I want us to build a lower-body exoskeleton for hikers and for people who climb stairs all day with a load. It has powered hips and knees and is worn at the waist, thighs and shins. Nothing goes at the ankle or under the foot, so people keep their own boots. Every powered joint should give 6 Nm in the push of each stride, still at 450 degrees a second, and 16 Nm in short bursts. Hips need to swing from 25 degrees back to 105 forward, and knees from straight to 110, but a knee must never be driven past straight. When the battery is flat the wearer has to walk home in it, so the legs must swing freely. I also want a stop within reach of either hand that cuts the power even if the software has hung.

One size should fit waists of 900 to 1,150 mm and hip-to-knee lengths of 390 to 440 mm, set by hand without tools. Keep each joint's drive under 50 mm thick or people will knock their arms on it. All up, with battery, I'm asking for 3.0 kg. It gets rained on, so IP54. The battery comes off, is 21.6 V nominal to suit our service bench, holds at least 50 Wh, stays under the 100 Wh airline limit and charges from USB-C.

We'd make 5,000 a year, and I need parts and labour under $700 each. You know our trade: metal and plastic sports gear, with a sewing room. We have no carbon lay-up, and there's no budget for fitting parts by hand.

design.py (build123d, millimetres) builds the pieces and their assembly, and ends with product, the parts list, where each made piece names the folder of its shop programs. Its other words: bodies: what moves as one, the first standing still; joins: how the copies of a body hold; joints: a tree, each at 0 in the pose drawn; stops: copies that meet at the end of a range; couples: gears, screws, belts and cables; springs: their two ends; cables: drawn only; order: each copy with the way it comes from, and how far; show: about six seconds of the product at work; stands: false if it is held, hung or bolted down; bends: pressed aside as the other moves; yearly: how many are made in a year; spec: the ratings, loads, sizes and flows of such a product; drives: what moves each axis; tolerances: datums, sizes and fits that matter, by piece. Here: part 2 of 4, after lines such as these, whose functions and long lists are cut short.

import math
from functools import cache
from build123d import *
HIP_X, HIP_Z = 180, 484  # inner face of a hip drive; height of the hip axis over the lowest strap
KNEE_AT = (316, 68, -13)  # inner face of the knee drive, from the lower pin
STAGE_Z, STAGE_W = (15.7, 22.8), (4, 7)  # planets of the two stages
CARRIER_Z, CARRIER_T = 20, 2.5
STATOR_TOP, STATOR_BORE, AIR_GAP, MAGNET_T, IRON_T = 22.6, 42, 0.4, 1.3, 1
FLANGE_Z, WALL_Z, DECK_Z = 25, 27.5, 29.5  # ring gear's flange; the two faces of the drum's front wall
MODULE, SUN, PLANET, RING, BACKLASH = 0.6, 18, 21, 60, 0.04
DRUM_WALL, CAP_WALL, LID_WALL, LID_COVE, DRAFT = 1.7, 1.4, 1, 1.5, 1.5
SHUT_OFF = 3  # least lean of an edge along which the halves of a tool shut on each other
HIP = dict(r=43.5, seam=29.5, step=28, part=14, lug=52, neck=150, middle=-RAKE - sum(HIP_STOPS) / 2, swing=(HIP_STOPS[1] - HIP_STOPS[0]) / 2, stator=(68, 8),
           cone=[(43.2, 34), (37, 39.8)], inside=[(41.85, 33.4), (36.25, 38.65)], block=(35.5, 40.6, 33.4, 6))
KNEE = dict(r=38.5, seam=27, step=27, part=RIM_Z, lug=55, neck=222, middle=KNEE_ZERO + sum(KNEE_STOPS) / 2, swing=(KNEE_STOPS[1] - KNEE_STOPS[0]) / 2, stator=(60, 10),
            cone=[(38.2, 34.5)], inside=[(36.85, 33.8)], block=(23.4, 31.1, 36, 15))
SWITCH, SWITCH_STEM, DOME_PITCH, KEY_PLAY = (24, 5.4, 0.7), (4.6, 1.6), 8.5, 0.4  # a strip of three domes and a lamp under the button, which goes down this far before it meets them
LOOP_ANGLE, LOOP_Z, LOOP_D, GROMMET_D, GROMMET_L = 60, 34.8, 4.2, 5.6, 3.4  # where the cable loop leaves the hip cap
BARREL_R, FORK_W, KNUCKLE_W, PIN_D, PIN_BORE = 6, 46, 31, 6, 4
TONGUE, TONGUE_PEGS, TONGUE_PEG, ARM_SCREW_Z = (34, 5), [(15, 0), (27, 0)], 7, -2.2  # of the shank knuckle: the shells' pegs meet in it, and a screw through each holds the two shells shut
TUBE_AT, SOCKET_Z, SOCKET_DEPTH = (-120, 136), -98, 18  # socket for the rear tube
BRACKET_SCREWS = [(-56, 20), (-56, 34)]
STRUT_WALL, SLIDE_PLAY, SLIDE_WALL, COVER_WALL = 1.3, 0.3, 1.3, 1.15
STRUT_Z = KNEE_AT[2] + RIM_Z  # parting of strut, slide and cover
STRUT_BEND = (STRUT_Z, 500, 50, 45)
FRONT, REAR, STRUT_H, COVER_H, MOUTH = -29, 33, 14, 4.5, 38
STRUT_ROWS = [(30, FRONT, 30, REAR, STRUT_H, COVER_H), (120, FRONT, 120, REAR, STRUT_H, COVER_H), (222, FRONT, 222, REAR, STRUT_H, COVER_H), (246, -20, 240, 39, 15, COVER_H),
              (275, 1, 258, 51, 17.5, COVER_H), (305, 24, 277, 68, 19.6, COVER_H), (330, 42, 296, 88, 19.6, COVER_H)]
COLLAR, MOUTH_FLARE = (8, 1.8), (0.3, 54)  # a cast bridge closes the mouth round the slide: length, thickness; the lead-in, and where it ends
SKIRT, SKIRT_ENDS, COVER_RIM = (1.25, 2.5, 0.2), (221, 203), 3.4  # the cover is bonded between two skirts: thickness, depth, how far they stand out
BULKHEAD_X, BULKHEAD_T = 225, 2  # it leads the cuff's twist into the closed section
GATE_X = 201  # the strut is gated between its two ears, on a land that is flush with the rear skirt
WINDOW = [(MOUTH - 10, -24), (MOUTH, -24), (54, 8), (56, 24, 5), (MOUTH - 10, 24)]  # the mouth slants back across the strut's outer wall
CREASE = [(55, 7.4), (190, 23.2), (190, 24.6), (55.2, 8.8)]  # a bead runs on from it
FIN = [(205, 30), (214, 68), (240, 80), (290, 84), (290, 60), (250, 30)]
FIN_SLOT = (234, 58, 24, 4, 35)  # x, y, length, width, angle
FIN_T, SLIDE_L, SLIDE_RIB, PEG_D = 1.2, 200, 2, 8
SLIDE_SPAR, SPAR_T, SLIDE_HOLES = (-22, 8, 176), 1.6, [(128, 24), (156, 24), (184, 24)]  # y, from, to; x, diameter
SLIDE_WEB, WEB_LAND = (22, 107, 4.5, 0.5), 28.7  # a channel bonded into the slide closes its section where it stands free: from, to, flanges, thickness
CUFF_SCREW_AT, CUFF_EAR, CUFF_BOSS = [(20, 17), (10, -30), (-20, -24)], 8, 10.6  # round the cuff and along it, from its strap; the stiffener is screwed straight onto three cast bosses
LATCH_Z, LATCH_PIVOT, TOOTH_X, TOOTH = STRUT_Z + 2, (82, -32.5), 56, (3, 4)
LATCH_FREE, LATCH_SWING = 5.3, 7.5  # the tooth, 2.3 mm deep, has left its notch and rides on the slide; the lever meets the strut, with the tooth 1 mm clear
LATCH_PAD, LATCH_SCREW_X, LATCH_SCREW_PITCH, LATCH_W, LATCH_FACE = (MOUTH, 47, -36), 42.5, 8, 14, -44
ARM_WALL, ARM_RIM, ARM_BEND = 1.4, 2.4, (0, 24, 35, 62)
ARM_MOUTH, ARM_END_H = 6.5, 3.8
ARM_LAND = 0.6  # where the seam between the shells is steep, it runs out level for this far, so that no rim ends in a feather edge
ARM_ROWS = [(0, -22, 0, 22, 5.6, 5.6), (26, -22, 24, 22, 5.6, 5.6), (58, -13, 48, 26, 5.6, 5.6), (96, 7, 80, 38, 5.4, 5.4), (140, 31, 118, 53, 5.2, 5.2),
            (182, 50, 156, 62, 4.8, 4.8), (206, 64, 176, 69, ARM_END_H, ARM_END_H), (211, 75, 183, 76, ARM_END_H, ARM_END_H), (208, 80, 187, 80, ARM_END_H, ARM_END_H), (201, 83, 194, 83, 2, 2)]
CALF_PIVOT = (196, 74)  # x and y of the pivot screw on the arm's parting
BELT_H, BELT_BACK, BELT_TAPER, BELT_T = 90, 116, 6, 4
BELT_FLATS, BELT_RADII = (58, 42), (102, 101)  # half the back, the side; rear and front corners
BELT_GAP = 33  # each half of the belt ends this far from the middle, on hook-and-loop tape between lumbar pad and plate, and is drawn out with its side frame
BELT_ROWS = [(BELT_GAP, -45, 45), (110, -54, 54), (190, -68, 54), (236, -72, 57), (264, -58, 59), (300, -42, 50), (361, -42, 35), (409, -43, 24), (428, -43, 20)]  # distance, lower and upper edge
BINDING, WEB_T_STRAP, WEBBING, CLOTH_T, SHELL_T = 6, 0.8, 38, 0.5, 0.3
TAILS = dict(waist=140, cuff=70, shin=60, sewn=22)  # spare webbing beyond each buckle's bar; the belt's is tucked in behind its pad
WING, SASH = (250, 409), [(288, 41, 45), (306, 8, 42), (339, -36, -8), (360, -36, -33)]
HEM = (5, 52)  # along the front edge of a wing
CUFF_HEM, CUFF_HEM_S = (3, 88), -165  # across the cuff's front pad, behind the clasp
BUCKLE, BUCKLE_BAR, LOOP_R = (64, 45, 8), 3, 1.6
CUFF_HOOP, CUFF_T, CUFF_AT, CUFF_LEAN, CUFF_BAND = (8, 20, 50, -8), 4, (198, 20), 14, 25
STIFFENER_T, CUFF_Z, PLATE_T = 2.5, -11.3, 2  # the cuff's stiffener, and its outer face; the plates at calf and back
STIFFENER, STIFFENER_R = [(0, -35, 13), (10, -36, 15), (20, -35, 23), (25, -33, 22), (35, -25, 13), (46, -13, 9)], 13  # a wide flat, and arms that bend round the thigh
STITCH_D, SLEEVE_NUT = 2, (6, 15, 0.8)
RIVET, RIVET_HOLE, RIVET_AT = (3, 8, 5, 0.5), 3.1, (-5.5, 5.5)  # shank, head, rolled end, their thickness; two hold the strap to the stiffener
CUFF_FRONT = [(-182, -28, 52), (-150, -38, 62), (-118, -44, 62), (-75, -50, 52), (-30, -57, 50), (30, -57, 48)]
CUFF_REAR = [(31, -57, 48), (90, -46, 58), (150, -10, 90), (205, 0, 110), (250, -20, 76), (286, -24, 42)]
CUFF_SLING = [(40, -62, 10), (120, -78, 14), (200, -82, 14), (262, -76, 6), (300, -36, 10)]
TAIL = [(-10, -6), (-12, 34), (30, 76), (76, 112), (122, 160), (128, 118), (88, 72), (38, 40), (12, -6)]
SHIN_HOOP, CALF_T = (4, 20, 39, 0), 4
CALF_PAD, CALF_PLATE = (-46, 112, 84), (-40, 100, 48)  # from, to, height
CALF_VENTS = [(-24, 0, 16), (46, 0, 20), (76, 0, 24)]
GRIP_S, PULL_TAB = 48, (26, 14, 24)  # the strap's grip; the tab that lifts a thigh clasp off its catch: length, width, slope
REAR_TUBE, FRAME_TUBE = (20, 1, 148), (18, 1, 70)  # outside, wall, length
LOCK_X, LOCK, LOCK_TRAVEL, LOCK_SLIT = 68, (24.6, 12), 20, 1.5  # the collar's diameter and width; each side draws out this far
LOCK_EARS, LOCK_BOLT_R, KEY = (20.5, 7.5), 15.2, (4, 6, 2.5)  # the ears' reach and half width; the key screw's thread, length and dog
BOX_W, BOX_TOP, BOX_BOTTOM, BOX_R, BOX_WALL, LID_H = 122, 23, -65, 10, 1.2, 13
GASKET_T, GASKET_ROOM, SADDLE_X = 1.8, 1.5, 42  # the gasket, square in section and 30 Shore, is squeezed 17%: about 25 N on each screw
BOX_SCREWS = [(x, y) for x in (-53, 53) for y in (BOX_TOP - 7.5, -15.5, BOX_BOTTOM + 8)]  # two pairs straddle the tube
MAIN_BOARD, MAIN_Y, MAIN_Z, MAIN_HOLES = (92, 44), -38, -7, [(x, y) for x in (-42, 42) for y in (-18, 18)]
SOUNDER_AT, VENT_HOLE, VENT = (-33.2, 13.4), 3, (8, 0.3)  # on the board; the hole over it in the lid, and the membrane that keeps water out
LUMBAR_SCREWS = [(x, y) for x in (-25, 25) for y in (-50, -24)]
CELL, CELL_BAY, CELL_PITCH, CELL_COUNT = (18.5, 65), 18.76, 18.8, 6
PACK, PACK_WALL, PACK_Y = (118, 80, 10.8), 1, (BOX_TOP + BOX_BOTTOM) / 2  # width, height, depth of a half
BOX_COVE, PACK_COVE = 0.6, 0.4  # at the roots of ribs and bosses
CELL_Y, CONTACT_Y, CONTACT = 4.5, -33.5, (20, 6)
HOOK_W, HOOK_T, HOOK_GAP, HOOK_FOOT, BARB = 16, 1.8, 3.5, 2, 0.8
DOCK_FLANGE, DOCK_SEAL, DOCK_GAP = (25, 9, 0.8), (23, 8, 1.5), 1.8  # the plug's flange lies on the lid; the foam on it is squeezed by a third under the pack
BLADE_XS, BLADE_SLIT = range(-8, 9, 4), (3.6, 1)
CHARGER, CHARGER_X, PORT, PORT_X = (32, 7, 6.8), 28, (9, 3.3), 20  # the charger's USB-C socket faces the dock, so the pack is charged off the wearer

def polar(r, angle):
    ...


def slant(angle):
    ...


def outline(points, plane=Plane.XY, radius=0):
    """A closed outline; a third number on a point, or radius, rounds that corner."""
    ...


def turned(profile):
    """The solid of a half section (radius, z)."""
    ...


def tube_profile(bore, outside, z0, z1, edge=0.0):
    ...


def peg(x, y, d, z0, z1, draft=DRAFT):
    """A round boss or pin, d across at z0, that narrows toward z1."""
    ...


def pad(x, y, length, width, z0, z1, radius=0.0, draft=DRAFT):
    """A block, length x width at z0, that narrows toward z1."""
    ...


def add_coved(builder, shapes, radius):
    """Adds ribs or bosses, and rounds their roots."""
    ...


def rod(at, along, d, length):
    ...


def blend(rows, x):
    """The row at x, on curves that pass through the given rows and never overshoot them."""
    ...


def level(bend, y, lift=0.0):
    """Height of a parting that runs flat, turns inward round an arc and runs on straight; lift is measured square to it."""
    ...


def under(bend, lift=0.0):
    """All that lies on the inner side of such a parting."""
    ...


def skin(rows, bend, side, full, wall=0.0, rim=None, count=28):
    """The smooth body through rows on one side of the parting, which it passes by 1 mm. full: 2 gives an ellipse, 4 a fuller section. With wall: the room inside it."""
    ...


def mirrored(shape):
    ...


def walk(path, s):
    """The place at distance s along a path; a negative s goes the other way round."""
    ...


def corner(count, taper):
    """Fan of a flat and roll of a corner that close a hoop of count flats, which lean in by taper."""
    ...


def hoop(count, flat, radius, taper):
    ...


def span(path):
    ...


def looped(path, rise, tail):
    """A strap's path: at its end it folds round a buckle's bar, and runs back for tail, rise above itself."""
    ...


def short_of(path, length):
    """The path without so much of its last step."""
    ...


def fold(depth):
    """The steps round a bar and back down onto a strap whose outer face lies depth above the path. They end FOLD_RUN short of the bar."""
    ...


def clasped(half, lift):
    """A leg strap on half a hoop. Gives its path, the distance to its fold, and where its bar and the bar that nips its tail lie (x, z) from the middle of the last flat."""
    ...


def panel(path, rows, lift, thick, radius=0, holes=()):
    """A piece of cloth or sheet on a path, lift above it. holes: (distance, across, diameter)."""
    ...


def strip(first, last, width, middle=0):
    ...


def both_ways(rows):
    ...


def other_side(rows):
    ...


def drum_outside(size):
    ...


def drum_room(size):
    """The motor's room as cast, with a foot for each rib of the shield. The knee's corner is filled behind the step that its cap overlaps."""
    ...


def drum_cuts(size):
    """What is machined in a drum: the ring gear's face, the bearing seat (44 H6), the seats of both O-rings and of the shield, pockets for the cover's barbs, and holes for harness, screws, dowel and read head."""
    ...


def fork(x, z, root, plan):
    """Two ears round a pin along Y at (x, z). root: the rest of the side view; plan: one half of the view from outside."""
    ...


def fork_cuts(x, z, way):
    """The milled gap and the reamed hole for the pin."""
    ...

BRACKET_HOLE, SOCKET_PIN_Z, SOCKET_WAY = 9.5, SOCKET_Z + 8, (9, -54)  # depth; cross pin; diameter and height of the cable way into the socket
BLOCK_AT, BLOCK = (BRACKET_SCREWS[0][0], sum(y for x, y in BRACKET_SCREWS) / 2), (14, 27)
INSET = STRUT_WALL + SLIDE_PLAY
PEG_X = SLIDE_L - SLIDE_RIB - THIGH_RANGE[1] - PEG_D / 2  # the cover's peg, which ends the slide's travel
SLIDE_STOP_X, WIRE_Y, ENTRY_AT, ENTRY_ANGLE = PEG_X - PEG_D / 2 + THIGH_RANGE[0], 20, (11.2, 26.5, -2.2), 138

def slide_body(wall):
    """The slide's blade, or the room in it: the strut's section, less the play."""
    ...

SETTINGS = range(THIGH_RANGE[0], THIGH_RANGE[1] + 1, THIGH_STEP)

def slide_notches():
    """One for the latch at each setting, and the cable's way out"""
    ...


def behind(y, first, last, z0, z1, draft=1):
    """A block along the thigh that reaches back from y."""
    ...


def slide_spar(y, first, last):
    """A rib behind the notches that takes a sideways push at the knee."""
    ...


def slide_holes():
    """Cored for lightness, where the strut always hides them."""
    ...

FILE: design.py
@cache
def slide_casting():
    land = behind(WEB_LAND, SLIDE_WEB[0] - 1, SLIDE_WEB[1] + 1, STRUT_Z + 14, STRUT_Z - 2)
    with BuildPart() as slide:
        add(slide_body(0))
        add(under(STRUT_BEND), mode=Mode.SUBTRACT)
        add(fork(0, 0, [(9, 5.6), (17, -1), (17, STRUT_Z)], [(18, FORK_W / 2), (-8, FORK_W / 2)]))
        add(slide_body(SLIDE_WALL) - [pad(SLIDE_STOP_X - SLIDE_RIB / 2, 0, SLIDE_RIB + 0.4, 20, 8, STRUT_Z, 0, 0.8), slide_spar(*SLIDE_SPAR), land], mode=Mode.SUBTRACT)
        add(slide_notches(), mode=Mode.SUBTRACT)
        add([pad(MOUTH + 4 + k, -7, 1.4, 8, 7, 5.9, 0, 8) for k in SETTINGS], mode=Mode.SUBTRACT)  # scale
        add(pad(MOUTH - 2, 5, 22, 3, 7, 6.1, 1, 8), mode=Mode.SUBTRACT)  # the groove beside it
    return slide.part


@cache
def make_left_thigh_slide():
    with BuildPart() as slide:
        add(slide_casting())
        add(fork_cuts(0, 0, -1) + slide_holes(), mode=Mode.SUBTRACT)
        add(rod(Vector(ENTRY_AT) + polar(1, ENTRY_ANGLE), polar(-1, ENTRY_ANGLE), GROMMET_D, 7), mode=Mode.SUBTRACT)  # the cable loop comes in here
    return slide.part


def make_right_thigh_slide():
    return mirrored(make_left_thigh_slide())


WEB_Y = (SLIDE_SPAR[0] + SPAR_T / 2 + 0.2, WEB_LAND + 0.1)  # between spar and rear wall


def make_slide_web():
    (first, last, high, thick), half = SLIDE_WEB, (WEB_Y[1] - WEB_Y[0]) / 2
    with BuildPart() as web:
        extrude(outline([(-half, high), (-half, 0, 2 * thick), (half, 0, 2 * thick), (half, high), (half - thick, high), (half - thick, thick, thick), (thick - half, thick, thick), (thick - half, high)], Plane.YZ), amount=last - first)
    return web.part


def stiffener_path():
    """The cuff's hoop, with a tighter first corner and longer flats beside it."""
    flat, (_, _, roll) = hoop(*CUFF_HOOP)[:2]
    more = ((CUFF_HOOP[2] - STIFFENER_R) * slant(roll / 2), 0, 0)
    return [flat, more, (STIFFENER_R * math.radians(roll), 0, roll), more]


STIFFENER_PATH = stiffener_path()
CUFF_SCREWS = [tuple((Pos(*CUFF_AT) * Rot(0, 0, 90 + CUFF_LEAN) * walk(STIFFENER_PATH, s) * Pos(0, h)).position)[:2] for s, h in CUFF_SCREW_AT]  # two in ears behind the strut, one inside it
COVER_SCREWS, STRUT_HOLE, CUFF_HOLE, LATCH_HOLE = [(238, -12), (284, 21)], 7.5, 10, 6


def cuff_feet(more):
    """The three bosses reach past the cover, two of them through it, so that no plastic lies under the stiffener."""
    return [peg(x, y, d + more, STRUT_Z, CUFF_Z, 1) for (x, y), d in zip(CUFF_SCREWS, (CUFF_EAR, CUFF_EAR, CUFF_BOSS))]


def strut_openings():
    """The mouth that the slide enters by, and its slant."""
    with BuildPart() as window:
        extrude(outline(WINDOW, Plane.XY.offset(STRUT_Z)), amount=18.5, taper=DRAFT)
    return pad(MOUTH - 10, 0, 20, 100, STRUT_Z - 8, 12.5, 0, 0), window.part


def skirts(play=0.0):
    """The strut's two walls, carried on past the parting; with play, their room in the cover."""
    thick, deep, proud = SKIRT
    return [pad((MOUTH + 0.2 + end) / 2, y + way * (thick / 2 - proud), end - MOUTH - 0.2 + 2 * play, thick + 2 * play, STRUT_Z + 5 * play, STRUT_Z - deep - 20 * play, 0, 2) for y, way, end in zip((FRONT, REAR), (1, -1), SKIRT_ENDS)]


def collar():
    (length, thick), half = COLLAR, (REAR - FRONT) / 2 - 0.3
    with BuildPart() as bridge:
        extrude(outline([(MOUTH + 0.4, STRUT_Z - 0.15), (MOUTH + length - 2.5, STRUT_Z), (MOUTH + length, STRUT_Z), (MOUTH + length - 0.1, STRUT_Z - thick), (MOUTH + 0.5, STRUT_Z - thick)], Plane.XZ.offset(-(FRONT + REAR) / 2)), amount=half, both=True)
    return bridge.part


def bulkhead():
    """A rib across the strut, with a notch for the cable."""
    return pad(BULKHEAD_X, 0, BULKHEAD_T + 0.5, 100, STRUT_Z + 16, STRUT_Z - 2, 0, 1) - pad(BULKHEAD_X, WIRE_Y - 2, 8, LOOP_D + 1.8, STRUT_Z - 3, STRUT_Z + 2.2, 0, 8)


def latch_notch():
    return pad(TOOTH_X - 1.1, FRONT + 1, TOOTH[0] + 3.75, 5, STRUT_Z - 3, STRUT_Z + TOOTH[1] + 0.4, 0, 2)


@cache
def strut_casting():
    knee = Pos(*KNEE_AT)
    flared = [(x, FRONT - more, x, REAR + more, STRUT_H + more, COVER_H) for x, more in ((STRUT_ROWS[0][0], MOUTH_FLARE[0]), (MOUTH_FLARE[1], 0))]
    room = skin(flared + STRUT_ROWS[1:], STRUT_BEND, 1, 3.2, STRUT_WALL, count=40)
    room -= [knee * peg(0, 0, 2 * KNEE["r"] + 1, 30, 0, 1), *[peg(x, y, 7, 16, STRUT_Z - 2) for x, y in COVER_SCREWS]]
    room -= [peg(*at, d + 0.6, 16, STRUT_Z - 2, 1) for at, d in zip(CUFF_SCREWS[1:], (CUFF_EAR, CUFF_BOSS))]
    room -= bulkhead()
    with BuildPart() as bead:
        extrude(outline(CREASE), amount=10)
        add(skin(STRUT_ROWS[:3:2], STRUT_BEND, 1, 3.2, -0.5, count=1), mode=Mode.INTERSECT)
    start, end, face = LATCH_PAD
    with BuildPart() as strut:
        add(skin(STRUT_ROWS, STRUT_BEND, 1, 3.2, count=40))
        add([under(STRUT_BEND), *strut_openings()], mode=Mode.SUBTRACT)
        add([bead.part, *[pad(x, y - 4, CUFF_EAR + 0.2, CUFF_EAR + 8.2, STRUT_Z, CUFF_Z + CUFF_HOLE, CUFF_EAR / 2) for x, y in CUFF_SCREWS[:2]]])
        add(pad((start + end) / 2 + 0.2, (face + FRONT + 4) / 2, end - start, FRONT + 4 - face, STRUT_Z, LATCH_Z + LATCH_W / 2, 0.6, 1))  # takes the latch housing's screws
        add(pad((start + end) / 2 + 0.2, (face + FRONT - 0.2) / 2, end - start, FRONT - 0.2 - face, STRUT_Z, LATCH_Z - LATCH_W / 2, 0.6, 1))
        add(pad(GATE_X, REAR + SKIRT[2] - 0.5, 44, 1, STRUT_Z, STRUT_Z + 1.4))
        add(room.solids().filter_by(lambda s: s.volume > 200), mode=Mode.SUBTRACT)
        add([*skirts(), collar(), *cuff_feet(-0.3)])
        add(knee * drum_outside("knee"))
        add([knee * drum_room("knee"), latch_notch(), peg(*CUFF_SCREWS[2], 3.2, CUFF_Z, STRUT_Z + STRUT_H - 3, 1)], mode=Mode.SUBTRACT)  # the big boss is cored
    return strut.part


@cache
def make_left_thigh_strut():
    with BuildPart() as strut:
        add(strut_casting())
        add([Pos(*KNEE_AT) * cut for cut in drum_cuts("knee")], mode=Mode.SUBTRACT)
        add([rod((x, y, CUFF_Z), (0, 0, 1), 4, CUFF_HOLE) for x, y in CUFF_SCREWS] + [rod((x, y, STRUT_Z), (0, 0, 1), 3, STRUT_HOLE) for x, y in COVER_SCREWS], mode=Mode.SUBTRACT)
        add([rod((LATCH_SCREW_X, LATCH_PAD[2], LATCH_Z + k * LATCH_SCREW_PITCH / 2), (0, 1, 0), 2.5, LATCH_HOLE) for k in (1, -1)], mode=Mode.SUBTRACT)
    return strut.part


def make_right_thigh_strut():
    return mirrored(make_left_thigh_strut())


COVER_SEAT = STRUT_Z - 2.6  # the cover's screws bear here
COVER_TIP = KNEE_AT[0] - 4.8  # its front rim ends blunt, where it would run out against the knee drum


def strut_cover_cuts():
    holes = cuff_feet(0.3)[1:] + [peg(x, y, 3.5, COVER_SEAT - 0.1, STRUT_Z, 1) + peg(x, y, 6.6, CUFF_Z, COVER_SEAT, 2) for x, y in COVER_SCREWS]
    x, y, length, width, angle = FIN_SLOT
    slot = Pos(x, y) * Rot(0, 0, angle) * pad(0, 0, length, width, STRUT_Z - 3, STRUT_Z + 1, 1.5)
    return [Pos(COLLAR[0] + 0.2, 0) * strut_openings()[0], Pos(*KNEE_AT) * rod((0, 0, -5), (0, 0, 1), 2 * KNEE["r"] + 0.1, 20), *holes, slot,
            pad(COVER_TIP + 5, KNEE_AT[1] - KNEE["r"], 10, 10, STRUT_Z - COVER_H, STRUT_Z + 1)]


@cache
def make_left_strut_cover():
    bosses = [peg(x, y, 9.4, CUFF_Z, STRUT_Z + 2) for x, y in COVER_SCREWS]
    with BuildPart() as cover:
        add(skin(STRUT_ROWS, STRUT_BEND, -1, 3, count=40))
        add(under(STRUT_BEND), mode=Mode.INTERSECT)
        extrude(outline(FIN, Plane.XY.offset(STRUT_Z), 6), amount=-FIN_T, taper=3)
        add([pad((MOUTH + end) / 2, y, end - MOUTH - 1, 2.8, STRUT_Z, STRUT_Z - SKIRT[1]) for y, end in zip((FRONT + 2.2, REAR - 2.2), SKIRT_ENDS)])  # square edges, for the bond
        add(skirts(0.1), mode=Mode.SUBTRACT)
        add(skin(STRUT_ROWS, STRUT_BEND, -1, 3, COVER_WALL, COVER_RIM, 40) - bosses, mode=Mode.SUBTRACT)  # the wide rims carry the slide
        add(peg(PEG_X, 0, PEG_D + 0.1, STRUT_Z - 3.4, STRUT_Z + 4, 1))
        add([peg(PEG_X, 0, PEG_D - 3.6, STRUT_Z + 4, STRUT_Z - 2.6, 1), *strut_cover_cuts()], mode=Mode.SUBTRACT)
    return cover.part


def make_right_strut_cover():
    return mirrored(make_left_strut_cover())


# The latch is a rocker: pressing its lower end lifts the tooth out of the slide. Both pieces lie about z = 0.
LEVER_W, LEVER_END, SPRING_SEATS, LATCH_PIN, LATCH_GRIP = 8, 124, (-35, LATCH_FACE + 2), 2, 3.5
LATCH_SPRING = (4.6, 0.45, 9.5)  # outside, wire, free length


def make_latch_lever():
    px, py = LATCH_PIVOT
    stand = (LEVER_END - 3 - px) * slant(LATCH_SWING)
    with BuildPart() as lever:
        extrude(outline([(TOOTH_X - 4, FRONT - 0.4), (TOOTH_X + 4, FRONT - 0.4), (px - 8, FRONT - 1.4), (px + 3, FRONT - 1), (px + 9, FRONT - 3.4), (px + 14, FRONT - 7.5, 2), (LEVER_END - 7, FRONT - 7.5, 2),
                         (LEVER_END - 5, FRONT - 0.35 - SKIRT[2] - stand), (LEVER_END - 2, FRONT - 0.35 - SKIRT[2] - stand), (LEVER_END, FRONT - 11.8, 3), (px + 10, FRONT - 11.8, 3), (px + 7, py - 2.6), (px - 4, py - 2.6), (TOOTH_X + 5, SPRING_SEATS[0] + 1.5),
                         (TOOTH_X + 3, SPRING_SEATS[0]), (TOOTH_X - 4, SPRING_SEATS[0])]), amount=LEVER_W / 2, both=True, taper=1)
        extrude(outline([(TOOTH_X - 3.8, FRONT - 1), (TOOTH_X + 0.85, FRONT - 1), (TOOTH_X + 1.95, FRONT + 3.9, 0.4), (TOOTH_X - 1.25, FRONT + 3.9, 0.4),
                         (TOOTH_X - 1.8, FRONT + INSET), (TOOTH_X - 3.6, FRONT + INSET)]), amount=TOOTH[1] / 2 - 0.1, both=True)  # the flanks are square to the pivot, so no load lifts the tooth
        add(rod((TOOTH_X, SPRING_SEATS[0] + 0.5, 0), (0, -1, 0), 3.2, 2))  # holds the spring
        add([rod((x, y, -LEVER_W), (0, 0, 1), 2.4, 2 * LEVER_W) for x, y in ((TOOTH_X - 1.2, py + 0.4), (TOOTH_X + 3.2, py + 0.8), (px + 11, py - 4.7), (LEVER_END - 3.6, py - 5.2))], mode=Mode.SUBTRACT)  # cored out
        add(rod((px, py, -LEVER_W), (0, 0, 1), LATCH_PIN + 0.15, 2 * LEVER_W), mode=Mode.SUBTRACT)
    return lever.part


LATCH_FRAME = Location(Plane((0, FRONT - 0.3, 0), x_dir=(1, 0, 0), z_dir=(0, -1, 0)))  # the housing's own Z points forward
HOUSING_X, HOUSING_H = (MOUTH - 3, LATCH_PIVOT[0] + 6), FRONT - 0.3 - LATCH_FACE


def housing_mouths():
    """Where it straddles the strut's pad, and where the lever comes out."""
    return [pad(LATCH_SCREW_X + 0.2, 0, 9.8, 30, -1, FRONT - 0.3 - LATCH_PAD[2], 0, 1), pad(HOUSING_X[1], 0, 8, LEVER_W + 1, -1, FRONT - LATCH_FACE - 4, 0, 1)]


def housing_block():
    first, last = HOUSING_X
    return pad((first + last) / 2, 0, last - first, LATCH_W + 3, 0, HOUSING_H, 3, SHUT_OFF)


def make_latch_housing():
    last, high, seat = HOUSING_X[1], HOUSING_H, FRONT - 0.3 - LATCH_PAD[2]
    with BuildPart() as housing:
        add(housing_block())
        fillet(housing.faces().sort_by(Axis.Z)[-1].edges(), 1.5)
        add(pad((LATCH_PAD[1] + 2.5 + last - 2) / 2, 0, last - 4.5 - LATCH_PAD[1], LEVER_W + 3.4, -1, high - 2, 1, 2), mode=Mode.SUBTRACT)
        add(housing_mouths(), mode=Mode.SUBTRACT)
        add(peg(TOOTH_X, 0, 3.2, high - 1.5, high - 3.5))  # holds the spring
        for k in (1, -1):
            add(peg(LATCH_PIVOT[0], k * (LEVER_W / 2 + 1.7), 3, high - 1.5, 0, 0.5))  # the lever runs between these
            add(peg(LATCH_SCREW_X, k * LATCH_SCREW_PITCH / 2, 2.9, seat + 4, seat - 1, 1), mode=Mode.SUBTRACT)
        add(pad(LATCH_SCREW_X, 0, 8.4, LATCH_SCREW_PITCH + 5.4, high + 1, seat + LATCH_GRIP, 2.4, 1), mode=Mode.SUBTRACT)
        add(rod((LATCH_PIVOT[0], -15, FRONT - 0.3 - LATCH_PIVOT[1]), (0, 1, 0), LATCH_PIN - 0.05, 30), mode=Mode.SUBTRACT)
    return housing.part


def make_latch_spring():
    with BuildPart() as spring:
        revolve(outline(tube_profile(LATCH_SPRING[0] - 2 * LATCH_SPRING[1], LATCH_SPRING[0], 0, SPRING_SEATS[0] - SPRING_SEATS[1]), Plane.XZ), Axis.Z)
    return spring.part


# ---------------------------------------------------------------- shank arm: two shells, bonded round the knuckle's tongue
PIVOT = Pos(*CALF_PIVOT, level(ARM_BEND, CALF_PIVOT[1])) * Rot(-ARM_BEND[3], 0, 0)  # Z is square to the arm's end
ARM_SEAT = ARM_END_H - 0.4  # a flat land on each side of it


def arm_mouth():
    return pad(ARM_MOUTH - 10, 0, 20, 60, -10, 10, 0, 0)


def arm_screw_holes(face):
    """Blind in the outer shell; through the inner one, with a well for the head."""
    return [peg(x, y, 1.85, -0.1, 4.6, 0.6) if face > 0 else peg(x, y, 2.5, ARM_SCREW_Z - 0.1, 0, 1) + peg(x, y, 4.8, -6, ARM_SCREW_Z, 2) for x, y in TONGUE_PEGS]


def arm_skins(face):
    """A shell's outside, and the room in it."""
    return skin(ARM_ROWS, ARM_BEND, face, 3.5, count=40), skin(ARM_ROWS[:7], ARM_BEND, face, 3.5, ARM_WALL, ARM_RIM)


def seam_lands(body, way):
    """A level strip along each steep stretch of the line where body meets the parting, and whether it stands on the parting (1) or is sunk in it (-1). way: 1 if the rim lies inside that line."""
    slope, stretches, last = under(ARM_BEND), [], (0, Vector())
    line = Wire.combine(new_edges(body, slope, combined=body - slope), 0.01)[0]
    stations = [(edge @ t, edge % t) for edge in line.order_edges() for count, end in [(math.ceil(edge.length / 3), 1 / edge.length)] for t in (end + (1 - 2 * end) * k / count for k in range(count + 1))]
    way *= math.copysign(1, sum(a.cross(b).Z for (a, _), (b, _) in zip(stations, stations[1:] + stations[:1])))
    first = min(range(len(stations)), key=lambda k: stations[k][0].X)
    for p, along in stations[first:] + stations[:first]:
        out = Vector(along.Y, -along.X).normalized() * way
        rise = level(ARM_BEND, p.Y - out.Y * ARM_LAND) - p.Z
        stands = math.copysign(1, rise) * (abs(rise) > ARM_LAND / 2)
        if stands and (stands != last[0] or out.dot(last[1]) < 0.8):
            stretches.append((stands, []))
        if stands:
            stretches[-1][1].append(Wire.make_polygon([p + out * u + (0, 0, rise - stands * v) for u, v in ((-ARM_LAND - 0.2, 0), (0.5, 0), (0.9, 3.2), (-0.1, 3.2))]))
        last = stands, out
    return [(stands, Solid.make_loft(sections)) for stands, sections in stretches]


@cache
def arm_parting():
    """All that lies on the inner side of the seam."""
    with BuildPart() as inner:
        add(under(ARM_BEND))
        for body, way in zip(arm_skins(1), (1, -1)):
            for stands, land in seam_lands(body, way):
                add(land, mode=Mode.ADD if stands > 0 else Mode.SUBTRACT)
    return inner.part


def arm_moulding(face):
    outside, room = arm_skins(face)
    room -= pad((TONGUE[0] + 2) / 2 - 1, 0, TONGUE[0] + 6, 60, face * 8, -face * 2)
    with BuildPart() as shell:
        add(outside)
        add(arm_parting(), mode=Mode.SUBTRACT if face > 0 else Mode.INTERSECT)
        add([room, arm_mouth(), pad(TONGUE[0] / 2, 0, TONGUE[0] + 0.4, KNUCKLE_W + 0.3, -face, face * (TONGUE[1] / 2 + 0.05), 0, 1)], mode=Mode.SUBTRACT)
        add([peg(x, y, TONGUE_PEG + 0.05, face * (TONGUE[1] / 2 + 0.5), 0, 1) for x, y in TONGUE_PEGS])
        add(arm_screw_holes(face), mode=Mode.SUBTRACT)
        add(PIVOT * turned([(0, face * ARM_SEAT), (11 if face < 0 else 4.5, face * ARM_SEAT), (18 if face < 0 else 11.5, face * (ARM_SEAT + 2)), (0, face * (ARM_SEAT + 2))]), mode=Mode.SUBTRACT)
    return shell.part


@cache
def arm_shell(face):
    with BuildPart() as shell:
        add(arm_moulding(face))
        add(PIVOT * rod((0, 0, -6), (0, 0, 1), 4.2, 12), mode=Mode.SUBTRACT)
    return shell.part


def make_left_arm_outer():
    return arm_shell(1)


def make_left_arm_inner():
    return arm_shell(-1)


def make_right_arm_outer():
    return mirrored(arm_shell(1))


def make_right_arm_inner():
    return mirrored(arm_shell(-1))

# ---------------------------------------------------------------- belt, cuffs and straps
def belt_path(front):
    fan, roll = corner(4, BELT_TAPER)
    return [(BELT_FLATS[0], fan / 2, 0), (BELT_RADII[0] * math.radians(roll), 0, roll), (BELT_FLATS[1], fan, 0), (BELT_RADII[1] * math.radians(roll), 0, roll), (front, fan / 2, 0)]


BELT = Location(Plane((0, BELT_BACK, HIP_Z + BELT_H), x_dir=(-1, 0, 0), z_dir=(0, 1, 0))) * Rot(-BELT_TAPER, 0, 0)  # the middle of its back; it runs on to the right side
NEAR, FAR = ((BELT * walk(belt_path(n), span(belt_path(n)))).position.X for n in (10, 60))
BELT_FRONT = 10 + 50 * NEAR / (NEAR - FAR)  # half the front, which ends in the middle
BELT_PATH, CUFF_PATH, SHIN_PATH = belt_path(BELT_FRONT), hoop(*CUFF_HOOP), hoop(*SHIN_HOOP)
BUCKLE_BAR_X = BUCKLE[0] / 2 - 11
WAIST_STRAP = looped(short_of([(length + math.radians(roll) * BELT_T, fan, roll) for length, fan, roll in BELT_PATH], BUCKLE_BAR_X - 0.4), -BELT_T, TAILS["waist"])  # on the belt's outer face
WAIST_ROOT = WING[1] + 0.3 + sum(math.radians(roll) for length, fan, roll in BELT_PATH) * BELT_T
CUFF_STEP, SHIN_STEP = span(CUFF_PATH[1:3]), span(SHIN_PATH[1:3])
CUFF_LIFT, SHIN_LIFT = CUFF_T, CALF_T + PLATE_T
CUFF_STRAP, CUFF_FOLD, CUFF_BARS = clasped(CUFF_PATH[:9], CUFF_LIFT)  # one end is sewn round the catch, the other is drawn through the buckle
SHIN_STRAP, SHIN_FOLD, SHIN_BARS = clasped(SHIN_PATH[:5], SHIN_LIFT)
CUFF_STRIP = strip(-CUFF_FOLD - TAILS["cuff"], CUFF_FOLD + TAILS["sewn"], CUFF_BAND)
BOX = Location(Plane((0, TUBE_AT[1], HIP_Z - TUBE_AT[0]), x_dir=(-1, 0, 0), z_dir=(0, 1, 0))) * Rot(-BELT_TAPER, 0, 0)  # on the rear tube's axis: Y up, Z backward
BOX_ON_BELT = (BELT.inverse() * BOX).position
BASE_H = BOX_ON_BELT.Z - BELT_T - PLATE_T
BACK_FAN_R = BELT_PATH[0][0] / math.radians(BELT_PATH[0][1])  # the belt's back, laid flat, curves at this radius
LUMBAR_HOLES = [(BACK_FAN_R * math.atan2(x, v), BACK_FAN_R - math.hypot(x, v)) for x, y in LUMBAR_SCREWS for v in [BACK_FAN_R - BOX_ON_BELT.Y - y]]


HIP_FRAMES = {side: Location(Plane((side * HIP_X, 0, HIP_Z), x_dir=(0, 0, -1), z_dir=(side, 0, 0))) for side in (1, -1)}
BELT_SIDE = (HIP_FRAMES[1].inverse() * BELT * walk(BELT_PATH, -span(BELT_PATH[:2]) - BELT_FLATS[1] / 2) * Pos(0, 0, BELT_T)).position


def on_belt(x, y):
    """Distance along the belt, and height on it, of the place behind a point of the left hip frame."""
    s, point = -span(BELT_PATH[:2]), HIP_FRAMES[1] * Pos(x, y, BELT_SIDE.Z)
    for _ in range(4):
        off = ((BELT * walk(BELT_PATH, s)).inverse() * point).position
        s += off.X
    return s, off.Y


KEY_HOLES = [(*on_belt(*screw_at), 9) for screw_at in BRACKET_SCREWS]  # the brackets' screws are reached through these


def rim_rows(edge):
    spots = sorted({BELT_GAP + 18, BELT_GAP + 45, *(row[0] for row in BELT_ROWS[1:-1]), WING[1]})
    return [(s, *sorted((v, v + (BINDING if edge == 0 else -BINDING)))) for s in spots for v in [blend(BELT_ROWS, s)[edge]]]


WING_ROWS = [(s, low + BINDING + 0.6, high - BINDING - 0.6) for s in (WING[0], *(row[0] for row in BELT_ROWS if WING[0] < row[0] <= WING[1])) for low, high in [blend(BELT_ROWS, s)]]
WAIST_Y = -4  # middle of the webbing
# Each panel: path, rows, lift, thickness, corner radius, holes
PANELS = {
    "back_pad": (BELT_PATH, strip(1 - BELT_GAP, BELT_GAP - 1, 68), 0, BELT_T, 6, [(x, y, 7) for x, y in LUMBAR_HOLES]),  # between the two halves
    "right_wing": (BELT_PATH, WING_ROWS, BELT_T, CLOTH_T, 0),
    "left_wing": (BELT_PATH, other_side(WING_ROWS), BELT_T, CLOTH_T, 0),
    "right_sash": (BELT_PATH, SASH, BELT_T + CLOTH_T, CLOTH_T, 0),
    "left_sash": (BELT_PATH, other_side(SASH), BELT_T + CLOTH_T, CLOTH_T, 0),
    "right_waist_strap": (WAIST_STRAP, strip(WAIST_ROOT, span(WAIST_STRAP), WEBBING, WAIST_Y), 0, WEB_T_STRAP, 0),
    "left_waist_strap": (WAIST_STRAP, other_side(strip(WAIST_ROOT, span(WAIST_STRAP), WEBBING, WAIST_Y)), 0, WEB_T_STRAP, 0),
    "lumbar_plate": (BELT_PATH, strip(-72, 72, 68), BELT_T, PLATE_T, 20, [(x, y, 3.2) for x, y in LUMBAR_HOLES] + [(x, 0, 30) for x in (-48, 0, 48)]),
    "lumbar_pad": (BELT_PATH, strip(-100, 100, 80), -BELT_T, BELT_T, 24),
    "cuff_stiffener": (STIFFENER_PATH, both_ways(STIFFENER), CUFF_T + WEB_T_STRAP, STIFFENER_T, 8, [(side * s, h, 4.3) for s, h in CUFF_SCREW_AT for side in (1, -1)] + [(s, 0, RIVET_HOLE) for s in RIVET_AT]),
    "calf_pad": (SHIN_PATH, strip(*CALF_PAD), 0, CALF_T, 22),
    "calf_plate": (SHIN_PATH, strip(*CALF_PLATE), CALF_T, PLATE_T, 18, [(0, 0, SLEEVE_NUT[0] + 0.2), *CALF_VENTS]),
    "shin_strap": (SHIN_STRAP, strip(-SHIN_FOLD - TAILS["shin"], SHIN_FOLD + TAILS["sewn"], WEBBING), SHIN_LIFT, WEB_T_STRAP, 0, [(SHIN_STEP, 0, SLEEVE_NUT[0] + 0.2)]),
    **{name: (CUFF_STRAP, rows, CUFF_LIFT, WEB_T_STRAP, 0, [(s - side * CUFF_STEP, 0, RIVET_HOLE) for s in RIVET_AT])
       for name, side, rows in (("left_cuff_strap", 1, CUFF_STRIP), ("right_cuff_strap", -1, other_side(CUFF_STRIP)))},
    "pull_tab": ([(PULL_TAB[0], 0, 0), *fold(CLOTH_T)], strip(0, PULL_TAB[0] + span(fold(CLOTH_T)) + 6, PULL_TAB[1]), 0, CLOTH_T, 0),
    "hanging_loop": ([(10, 0, 0), (math.pi * (1 + LOOP_R), 0, -180), (22, 0, 0)], strip(-12, 32 + math.pi * (1 + LOOP_R), 15), 0, 1, 0),
}
LEFT_PANELS = {
    "belt_pad": (BELT_PATH, other_side(BELT_ROWS), 0, BELT_T - SHELL_T, 16, KEY_HOLES),
    "belt_shell": (BELT_PATH, other_side(BELT_ROWS), BELT_T - SHELL_T, SHELL_T, 16, KEY_HOLES),  # a low-stretch weave that carries the belt's loads to the bracket
    "lower_binding": (BELT_PATH, other_side(rim_rows(0)), BELT_T, CLOTH_T, 0),
    "upper_binding": (BELT_PATH, other_side(rim_rows(1)), BELT_T, CLOTH_T, 0),
    "cuff_front": (CUFF_PATH, CUFF_FRONT, 0, CUFF_T, 18, [(s, h, 9.2) for s, h in CUFF_SCREW_AT]),
    "cuff_rear": (CUFF_PATH, CUFF_REAR, 0, CUFF_T, 18),
    "cuff_sling": (CUFF_PATH, CUFF_SLING, -SHELL_T, SHELL_T, 10),
}
for name, entry in LEFT_PANELS.items():
    PANELS["left_" + name], PANELS["right_" + name] = entry, (entry[0], other_side(entry[1]), *entry[2:5], *([(-s, h, d) for s, h, d in holes] for holes in entry[5:]))


def make_back_pad():
    return panel(*PANELS["back_pad"])


def make_pull_tab():
    return panel(*PANELS["pull_tab"])


def make_left_belt_pad():
    return panel(*PANELS["left_belt_pad"])


def make_right_belt_pad():
    return panel(*PANELS["right_belt_pad"])


def make_left_belt_shell():
    return panel(*PANELS["left_belt_shell"])


def make_right_belt_shell():
    return panel(*PANELS["right_belt_shell"])


def make_left_lower_binding():
    return panel(*PANELS["left_lower_binding"])


def make_right_lower_binding():
    return panel(*PANELS["right_lower_binding"])


def make_left_upper_binding():
    return panel(*PANELS["left_upper_binding"])


def make_right_upper_binding():
    return panel(*PANELS["right_upper_binding"])


def make_left_wing():
    return panel(*PANELS["left_wing"])


def make_right_wing():
    return panel(*PANELS["right_wing"])


def make_left_sash():
    return panel(*PANELS["left_sash"])


def make_right_sash():
    return panel(*PANELS["right_sash"])


def make_left_waist_strap():
    return panel(*PANELS["left_waist_strap"])


def make_right_waist_strap():
    return panel(*PANELS["right_waist_strap"])


def make_lumbar_pad():
    return panel(*PANELS["lumbar_pad"])


def make_hanging_loop():
    return panel(*PANELS["hanging_loop"])


def make_cuff_stiffener():
    return panel(*PANELS["cuff_stiffener"])


def make_calf_pad():
    return panel(*PANELS["calf_pad"])


def make_calf_plate():
    return panel(*PANELS["calf_plate"])


def make_shin_strap():
    return panel(*PANELS["shin_strap"])


def make_left_cuff_front():
    return panel(*PANELS["left_cuff_front"])


def make_right_cuff_front():
    return panel(*PANELS["right_cuff_front"])


def make_left_cuff_rear():
    return panel(*PANELS["left_cuff_rear"])


def make_right_cuff_rear():
    return panel(*PANELS["right_cuff_rear"])


def make_left_cuff_sling():
    return panel(*PANELS["left_cuff_sling"])


def make_right_cuff_sling():
    return panel(*PANELS["right_cuff_sling"])


def make_left_cuff_strap():
    return panel(*PANELS["left_cuff_strap"])


def make_right_cuff_strap():
    return panel(*PANELS["right_cuff_strap"])


def make_lumbar_plate():
    return panel(*PANELS["lumbar_plate"])


def make_cuff_tail():
    with BuildPart() as tail:
        extrude(outline(TAIL, radius=4), amount=CLOTH_T / 2, both=True)
    return tail.part


def make_wing_hem():
    with BuildPart() as hem:
        with BuildSketch():
            Rectangle(*HEM)
        extrude(amount=CLOTH_T)
    return hem.part


def make_cuff_hem():
    with BuildPart() as hem:
        with BuildSketch():
            Rectangle(*CUFF_HEM)
        extrude(amount=SHELL_T)
    return hem.part


def make_strap_grip():
    with BuildPart() as grip:
        with BuildSketch():
            SlotOverall(CUFF_BAND + 3, 9, rotation=90)
        extrude(amount=4, taper=6)
        fillet(grip.faces().sort_by(Axis.Z)[-1].edges(), 1.5)
    return grip.part


# The belt bracket lies in the hip frame's coordinates; its plate leans with the belt.
BRACKET_PLATE, BRACKET_T, BRACKET_FLOOR, BRACKET_STITCHES = [(-84, 12), (-80, 47), (-34, 48), (-30, 0), (-48, 0)], 2.2, 3, 26
BRACKET_COVE, BRACKET_FLOOR_COVE = 1.1, 0.5  # round the stand-off's root, and inside it beside the screws' heads
BRACKET_BACK = Plane(BELT_SIDE, x_dir=(0, 1, 0), z_dir=(-slant(BELT_TAPER), 0, 1))


def bracket_holes():
    return [peg(x, y, 4.5, HIP["part"] - BRACKET_FLOOR - 0.1, HIP["part"], 1) for x, y in BRACKET_SCREWS]


def bracket_stitches():
    """A row of holes round the plate's edge, through which it is sewn to the belt's shell"""
    row = offset(outline(BRACKET_PLATE, radius=5), -3.8).face().outer_wire()
    return [peg(at.X, at.Y, STITCH_D + 0.2, 0, -20, 0.5) for k in range(BRACKET_STITCHES) for at in [row.position_at(k / BRACKET_STITCHES)]]


def make_left_belt_bracket():
    with BuildPart() as bracket:
        extrude(outline(BRACKET_PLATE, Plane.XY.offset(-20), 5), amount=20, taper=1.5)
        split(bisect_by=BRACKET_BACK.offset(BRACKET_T), keep=Keep.BOTTOM)
        add(pad(*BLOCK_AT, BLOCK[0] + 1, BLOCK[1] + 1, -20, HIP["part"], 4, 0.8))
        split(bisect_by=BRACKET_BACK)
        fillet(bracket.faces().filter_by(BRACKET_BACK).sort_by(Axis.Z)[-1].inner_wires().edges(), BRACKET_COVE)
        with BuildPart(mode=Mode.SUBTRACT) as room:
            add(pad(*BLOCK_AT, BLOCK[0] - 3.6, BLOCK[1] - 3.4, -20, HIP["part"] - BRACKET_FLOOR, 2.5, 0.8))
            fillet(room.faces().sort_by(Axis.Z)[-1].edges(), BRACKET_FLOOR_COVE)
        add([*bracket_holes(), *bracket_stitches()], mode=Mode.SUBTRACT)
    return bracket.part


def make_right_belt_bracket():
    return mirrored(make_left_belt_bracket())


# ---------------------------------------------------------------- rear member, controller box and battery
LOCK_BOLT, BOX_PEGS, BOX_PEG, HARNESS_HOLE = 5, (14, 26, -14, -26), 5, 11
PEG_SLOT = (6.5, BOX_PEG)  # the first peg of each half locates the box in a round hole; the others lie in slots along the tube, and only key it
FRAME_TUBE_END = HIP_X + SOCKET_Z + SOCKET_DEPTH  # x of its outer end


def make_rear_member():
    d, wall, length = REAR_TUBE
    with BuildPart() as tube:
        with BuildSketch(Plane.YZ):
            Circle(d / 2)
            Circle(d / 2 - wall, mode=Mode.SUBTRACT)
        extrude(amount=length / 2, both=True)
        for way in (1, -1):  # a hole for the key screw, and two slits that let the collar squeeze the end
            add([rod((way * LOCK_X, 0, 0), (0, -1, 0), KEY[2] + 0.1, d), pad(way * length / 2, 0, 2 * LOCK[1], LOCK_SLIT, -d, d, 0, 0)], mode=Mode.SUBTRACT)
        add([rod((0, 0, 0), (0, -1, 0), HARNESS_HOLE, d), rod((BOX_PEGS[0], 0, d), (0, 0, -1), BOX_PEG, 2 * d)], mode=Mode.SUBTRACT)
        with BuildSketch():
            with Locations(*[(x, 0) for x in BOX_PEGS[1:]]):
                SlotOverall(*PEG_SLOT)
        extrude(amount=d, both=True, mode=Mode.SUBTRACT)
    return tube.part


FRAME_TUBE_D = FRAME_TUBE[0] - 0.1  # ground, to slide in the rear member


SOCKET_PIN_X, KEY_SLOT = SOCKET_Z + SOCKET_DEPTH - SOCKET_PIN_Z, (FRAME_TUBE_END - LOCK_X, FRAME_TUBE_END - LOCK_X + LOCK_TRAVEL)  # from the tube's outer end


def key_way(side):
    """The key screw's slot faces down. It clocks the side frame, and keeps it from pulling out while the lock is open."""
    return Rot(180 + side * BELT_TAPER, 0, 0)


def frame_tube(side):
    with BuildPart() as tube:
        with BuildSketch(Plane.YZ):
            Circle(FRAME_TUBE_D / 2)
            Circle(FRAME_TUBE[0] / 2 - FRAME_TUBE[1], mode=Mode.SUBTRACT)
        extrude(amount=FRAME_TUBE[2])
        add(rod((SOCKET_PIN_X, -12, 0), (0, 1, 0), 4, 24), mode=Mode.SUBTRACT)
        with BuildSketch(Plane(key_way(side) * Location(Plane((sum(KEY_SLOT) / 2, 0, 0), x_dir=(1, 0, 0), z_dir=(0, 1, 0))))):
            SlotCenterToCenter(LOCK_TRAVEL, KEY[2] + 0.5)
        extrude(amount=FRAME_TUBE[0], mode=Mode.SUBTRACT)
    return tube.part


def make_left_frame_tube():
    return frame_tube(-1)


def make_right_frame_tube():
    return frame_tube(1)


KEY_TIP = FRAME_TUBE[0] / 2 - FRAME_TUBE[1] + 0.05  # the dog ends flush with the bore, clear of the harness
LOCK_BORE = REAR_TUBE[0] + 0.04


def lock_section():
    """The outline of a collar with two ears, and a boss for the key screw."""
    reach, half = LOCK_EARS
    with BuildSketch() as section:
        Circle(LOCK[0] / 2)
        add([outline([(0, -half), (0, half), (-reach, half, 1), (-reach, -half, 1)]), outline([(-KEY[0], 0), (KEY[0], 0), (KEY[0], -KEY_TIP - KEY[1] - 1, 1), (-KEY[0], -KEY_TIP - KEY[1] - 1, 1)])])
        fillet(section.vertices().filter_by(lambda v: math.hypot(v.X, v.Y) < LOCK[0] / 2 + 0.1 and abs(v.Y) > 1), 2.7)
    return section.sketch


def make_width_lock():
    with BuildPart() as lock:
        extrude(lock_section(), amount=LOCK[1] / 2, both=True)
        Cylinder(LOCK_BORE / 2, LOCK[1], mode=Mode.SUBTRACT)
        Box(LOCK_EARS[0], LOCK_SLIT, LOCK[1], align=(Align.MAX, Align.CENTER, Align.CENTER), mode=Mode.SUBTRACT)
        add([rod((-LOCK_BOLT_R, 0, 0), (0, 1, 0), LOCK_BOLT + 0.3, 20), rod((-LOCK_BOLT_R, 0, 0), (0, -1, 0), LOCK_BOLT, 20), rod((0, 0, 0), (0, -1, 0), KEY[0], 20)], mode=Mode.SUBTRACT)
    return lock.part


def tray(width, height, y, depth, radius, wall):
    """A half of a box, open at z = 0; depth may be negative."""
    way = math.copysign(1, depth)
    with BuildPart() as part:
        add(pad(0, y, width, height, 0, depth, radius))
        fillet(part.faces().sort_by(Axis.Z)[-1 if way > 0 else 0].edges(), 2.5)
        with BuildPart(mode=Mode.SUBTRACT) as room:
            add(pad(0, y, width - 2 * wall, height - 2 * wall, 0, depth - way * wall, radius - wall))
            fillet(room.faces().sort_by(Axis.Z)[-1 if way > 0 else 0].edges(), 1)
    return part.part


def saddle(room=GASKET_ROOM):
    """The rear member, with room round it."""
    return rod((-BOX_W, 0, 0), (1, 0, 0), REAR_TUBE[0] + 2 * room, 2 * BOX_W)


def saddle_ribs(z0, z1):
    """Two ribs of each half clamp the rear member, and four pegs key into it."""
    way = math.copysign(1, z0)
    pegs = [peg(x, 0, BOX_PEG - 0.1, way * 11.5, way * 8.5, 1) + rod((x, 0, z0), (0, 0, -way), BOX_PEG - 0.1, abs(z0) - 11.5) for x in BOX_PEGS]
    return pegs + [pad(x, 0, 2, 28, z0, z1, 0, 1) - saddle(-0.02) for x in (-SADDLE_X, SADDLE_X)]


def make_box_gasket():
    """A frame with two collars round the rear member."""
    squeeze = (GASKET_T - GASKET_ROOM) / 2
    with BuildPart() as gasket:
        with BuildSketch(Plane.XY.offset(squeeze)):
            with Locations((0, PACK_Y)):
                RectangleRounded(BOX_W, BOX_TOP - BOX_BOTTOM, BOX_R)
            offset(amount=-GASKET_T, mode=Mode.SUBTRACT)
        extrude(amount=-GASKET_T)
        add([rod((way * BOX_W / 2, 0, 0), (-way, 0, 0), REAR_TUBE[0] + 2 * (GASKET_ROOM + squeeze), GASKET_T) for way in (1, -1)])
        add(saddle(-squeeze), mode=Mode.SUBTRACT)
    return gasket.part


def make_box_base():
    floor = BOX_WALL - BASE_H - 0.5
    with BuildPart() as base:
        add(Pos(0, 0, -GASKET_ROOM) * tray(BOX_W, BOX_TOP - BOX_BOTTOM, PACK_Y, GASKET_ROOM - BASE_H, BOX_R, BOX_WALL))
        add(saddle(), mode=Mode.SUBTRACT)
        add_coved(base, saddle_ribs(floor, -2), BOX_COVE)
        for spots, d, top, hole, depth in ((BOX_SCREWS, 6.6, 0, 2.35, 9), ([(x, y + MAIN_Y) for x, y in MAIN_HOLES], 5, MAIN_Z, 1.75, 6)):
            add_coved(base, [peg(x, y, d, floor, top, 1) for x, y in spots], BOX_COVE)
            add([peg(x, y, hole, top, top - depth, 0.6) for x, y in spots], mode=Mode.SUBTRACT)
        add_coved(base, [peg(x, y, 6, floor, 8.6 - BASE_H) for x, y in LUMBAR_SCREWS], BOX_COVE)
        add([peg(x, y, 2.3, -BASE_H, 8 - BASE_H, 0.6) for x, y in LUMBAR_SCREWS], mode=Mode.SUBTRACT)
    return base.part


HOOK_Y, PACK_MID = (BOX_TOP - BOX_BOTTOM) / 2 + HOOK_GAP, LID_H + DOCK_GAP + PACK[2]


def hook_windows():
    """The openings under the two barbs."""
    top = PACK_MID + 0.1
    window = pad(0, HOOK_Y + 0.4, HOOK_W + 0.4, 2 * HOOK_GAP, 0, top, 0, SHUT_OFF) & pad(0, HOOK_Y - HOOK_GAP + 0.4, 2 * HOOK_W, 2 * HOOK_GAP, 0, top, 0, 0.5)
    return [Pos(0, PACK_Y) * Rot(0, 0, a) * window for a in (0, 180)]


def lid_holes():
    return [pad(0, PACK_Y + CONTACT_Y, CONTACT[0] + 0.3, CONTACT[1] + 0.3, LID_H - BOX_WALL - 1, LID_H, 0, 1), *[peg(x, y, 3.2, 0, 2, 1) for x, y in BOX_SCREWS],
            Pos(0, MAIN_Y) * peg(*SOUNDER_AT, VENT_HOLE, LID_H - BOX_WALL, LID_H)]


def dock_rail():
    x, top = PACK[0] / 2, LID_H + DOCK_GAP + 4
    with BuildPart() as rail:
        extrude(outline([(x - 1, LID_H - 0.5), (x + 1.5, LID_H - 2), (x + 1.35, top), (x + 0.15, top), (x + 0.05, LID_H, BOX_COVE), (x - 1, LID_H)], Plane.XZ), amount=21, both=True)
        add(pad(x, 0, 10, 40, LID_H - 2.2, top + 1, 0, 1), mode=Mode.INTERSECT)
    return rail.part


def dock_hook():
    with BuildPart() as hook:
        add(pad(0, HOOK_Y - HOOK_GAP / 2 + 0.3, HOOK_W + 10, HOOK_GAP + 2.8, 0, HOOK_FOOT, 0, 1))
        add(pad(0, HOOK_Y + HOOK_T / 2 + 0.1, HOOK_W + 8, HOOK_T + 0.4, 0, PACK_MID + 4, 0, 0.6))
        extrude(outline([(HOOK_Y + 1, PACK_MID + 0.05), (HOOK_Y - BARB, PACK_MID + 0.05), (HOOK_Y - BARB + 0.02, PACK_MID + 0.6), (HOOK_Y + 0.5, PACK_MID + 3.9), (HOOK_Y + 1, PACK_MID + 3.9)], Plane.YZ), amount=HOOK_W / 2 - 1.3, both=True)
    return hook.part


def make_box_lid():
    """The battery stands on four pads between two rails and four ledges, and two hooks keep it there."""
    sides, roof = [Pos(0, PACK_Y) * Rot(0, 0, a) for a in (0, 180)], LID_H - BOX_WALL
    boss = turned([(0, 0), (4.6, 0), (4.8, roof, BOX_COVE), (5.6, roof + 0.05), (0, roof + 0.05)])
    ledge = pad(0, PACK[1] / 2 + 0.75, 22, 1.6, LID_H - 1, LID_H + DOCK_GAP + 5, 0, 1) + pad(0, PACK[1] / 2 - 5, 1.2, 11, LID_H - 0.5, LID_H + DOCK_GAP, 0, 1)
    with BuildPart() as lid:
        add(tray(BOX_W, BOX_TOP - BOX_BOTTOM, PACK_Y, LID_H, BOX_R, BOX_WALL))
        add_coved(lid, [at * Pos(x, 0) * ledge for at in sides for x in (-32, 32)], BOX_COVE)
        add([at * part for at in sides for part in (dock_rail(), dock_hook())])
        fillet(lid.edges().filter_by(Axis.X).filter_by_position(Axis.Z, HOOK_FOOT - 0.01, HOOK_FOOT + 0.01).filter_by(lambda edge: edge.length > HOOK_W), BOX_COVE)
        add([Pos(x, y) * boss for x, y in BOX_SCREWS])
        add(saddle(), mode=Mode.SUBTRACT)
        add_coved(lid, saddle_ribs(LID_H - 1, 2), BOX_COVE)
        add([*[peg(x, y, 6.6, LID_H + 1, 2, 1) for x, y in BOX_SCREWS], *lid_holes(), *hook_windows()], mode=Mode.SUBTRACT)
    return lid.part


CELL_XS = [(k - (CELL_COUNT - 1) / 2) * CELL_PITCH for k in range(CELL_COUNT)]


def pack_half(way):
    with BuildPart() as half:
        add(tray(PACK[0], PACK[1], 0, way * PACK[2], 4, PACK_WALL))
        add_coved(half, [pad(0, CELL_Y + y, PACK[0] - 2 * PACK_WALL - 4, 1.2, way * (PACK[2] - 0.7), way * 5, 0, 1) for y in (-20, 20)], PACK_COVE)  # cradles
        add_coved(half, [pad(0, CELL_Y - CELL[1] / 2 - 1.1, PACK[0] - 14, 1.2, way * (PACK[2] - 0.7), way * 6, 0, 1)], PACK_COVE)  # keeps the cells off the protection module
        add([rod((x, CELL_Y - 25, 0), (0, 1, 0), CELL_BAY, 50) for x in CELL_XS], mode=Mode.SUBTRACT)
    return half.part


def pack_windows():
    """For the blades, and for the charging socket."""
    return [pad(x, CONTACT_Y, length + 0.3, width + 0.3, PACK_WALL - PACK[2], -PACK[2], corners, 1) for x, (length, width), corners in ((0, CONTACT, 0), (PORT_X, PORT, 1.5))]


def gauge_hole():
    return peg(0, CONTACT_Y, SWITCH_STEM[0] + 0.1, PACK[2] - PACK_WALL, PACK[2])


def make_battery_base():
    with BuildPart() as base:
        add(pack_half(-1))
        add([pad(0, way * (HOOK_Y + PACK[1] / 2 - 1) / 2, HOOK_W - 2, HOOK_Y - PACK[1] / 2 + 0.8, 0, -2, 0, 3) for way in (1, -1)])  # the dock's hooks catch these
        add(pack_windows(), mode=Mode.SUBTRACT)
    return base.part


def make_battery_lid():
    with BuildPart() as lid:
        add(pack_half(1))
        add(gauge_hole(), mode=Mode.SUBTRACT)
    return lid.part


def make_dock_seal():  # it closes round each blade
    with BuildPart() as seal:
        with BuildSketch():
            RectangleRounded(*DOCK_SEAL[:2], 1.5)
            with Locations(*[(x, 0) for x in BLADE_XS]):
                SlotCenterToCenter(*BLADE_SLIT, rotation=90, mode=Mode.SUBTRACT)
        extrude(amount=DOCK_SEAL[2])
    return seal.part


TAB, END_TAB, TAB_R = (CELL_PITCH + 7, 8, 0.3), (13, 8, 0.3), 1.5  # a link has 0.14 milliohm, and loses 0.14 W at 32 A; an end tab gets its lead before it is welded on


def tab(length, width, thick):
    with BuildPart() as link:
        with BuildSketch():
            RectangleRounded(length, width, TAB_R)
        extrude(amount=thick)
    return link.part


def make_cell_tab():
    return tab(*TAB)


def make_end_tab():
    return tab(*END_TAB)


MAIN_T, MAIN_R, MAIN_HOLE, WIRE_PITCH = 1.2, 2, 2.4, 7.2
MAIN_PLUGS = {1: (-10, 16), -1: (10, 16), "battery": (0, -13)}


def make_main_board():
    with BuildPart() as board:
        with BuildSketch():
            RectangleRounded(*MAIN_BOARD, MAIN_R)
            with Locations(*MAIN_HOLES):
                Circle(MAIN_HOLE / 2, mode=Mode.SUBTRACT)
            with Locations(MAIN_PLUGS["battery"]), GridLocations(WIRE_PITCH, 0, 2, 1):
                Circle(1.3, mode=Mode.SUBTRACT)
        extrude(amount=MAIN_T)
    return board.part


# ---------------------------------------------------------------- the drive: two planetary stages inside an outer-rotor motor
def flank(teeth, root, tip, play):
    """Points (radius, angle from the tooth's middle) up one involute flank, 20 degrees pressure angle."""
    pitch = MODULE * teeth / 2
    base = pitch * math.cos(math.radians(20))
    involute = lambda r: math.tan(a := math.acos(min(base / r, 1))) - a
    start = max(root, base)
    return [(r, math.degrees(math.pi / 2 / teeth - play / 2 / pitch + involute(pitch) - involute(r))) for r in [root] * (root < base) + [start + (tip - start) * k / 3 for k in range(4)]]


def toothed(teeth, root, tip, play):
    side = flank(teeth, root, tip, play)
    with BuildSketch() as wheel:
        with BuildLine():
            for k in range(teeth):
                at = lambda r, a: polar(r, a + 360 * k / teeth)
                for way in (-1, 1):
                    ThreePointArc(*[at(r, way * a) for r, a in (side[-4], side[-2], side[-1])])
                    if len(side) > 4:
                        Line(*[at(r, way * a) for r, a in side[:2]])
                Line(at(tip, -side[-1][1]), at(tip, side[-1][1]))
                Line(at(root, side[0][1]), at(root, 360 / teeth - side[0][1]))
        make_face()
    return wheel.sketch


def spur(teeth):
    return teeth, MODULE * (teeth / 2 - 1.25), MODULE * (teeth / 2 + 1), BACKLASH


RING_GAPS = (RING, MODULE * (RING / 2 - 0.85), MODULE * (RING / 2 + 1.25), -BACKLASH)
SPLINE = (SUN, MODULE * (SUN / 2 - 1.05), MODULE * (SUN / 2 + 1.1), BACKLASH + 0.03)  # the second sun's teeth are pressed through the first carrier
TEETH_TOP = STAGE_Z[1] + STAGE_W[1]
RING_GROOVES = [(20.2, FLANGE_Z - 1.85, FLANGE_Z), (20.2, WALL_Z, WALL_Z + 1.5), (19.8, STATOR_TOP - 6.3, STATOR_TOP - 1.3)]  # radius, from, to: beside the flange, and under the stator behind the lightly loaded first stage
RING_RELIEF = (RING_GAPS[2] + 0.05, CARRIER_Z, CARRIER_Z + CARRIER_T)  # no teeth between the two stages
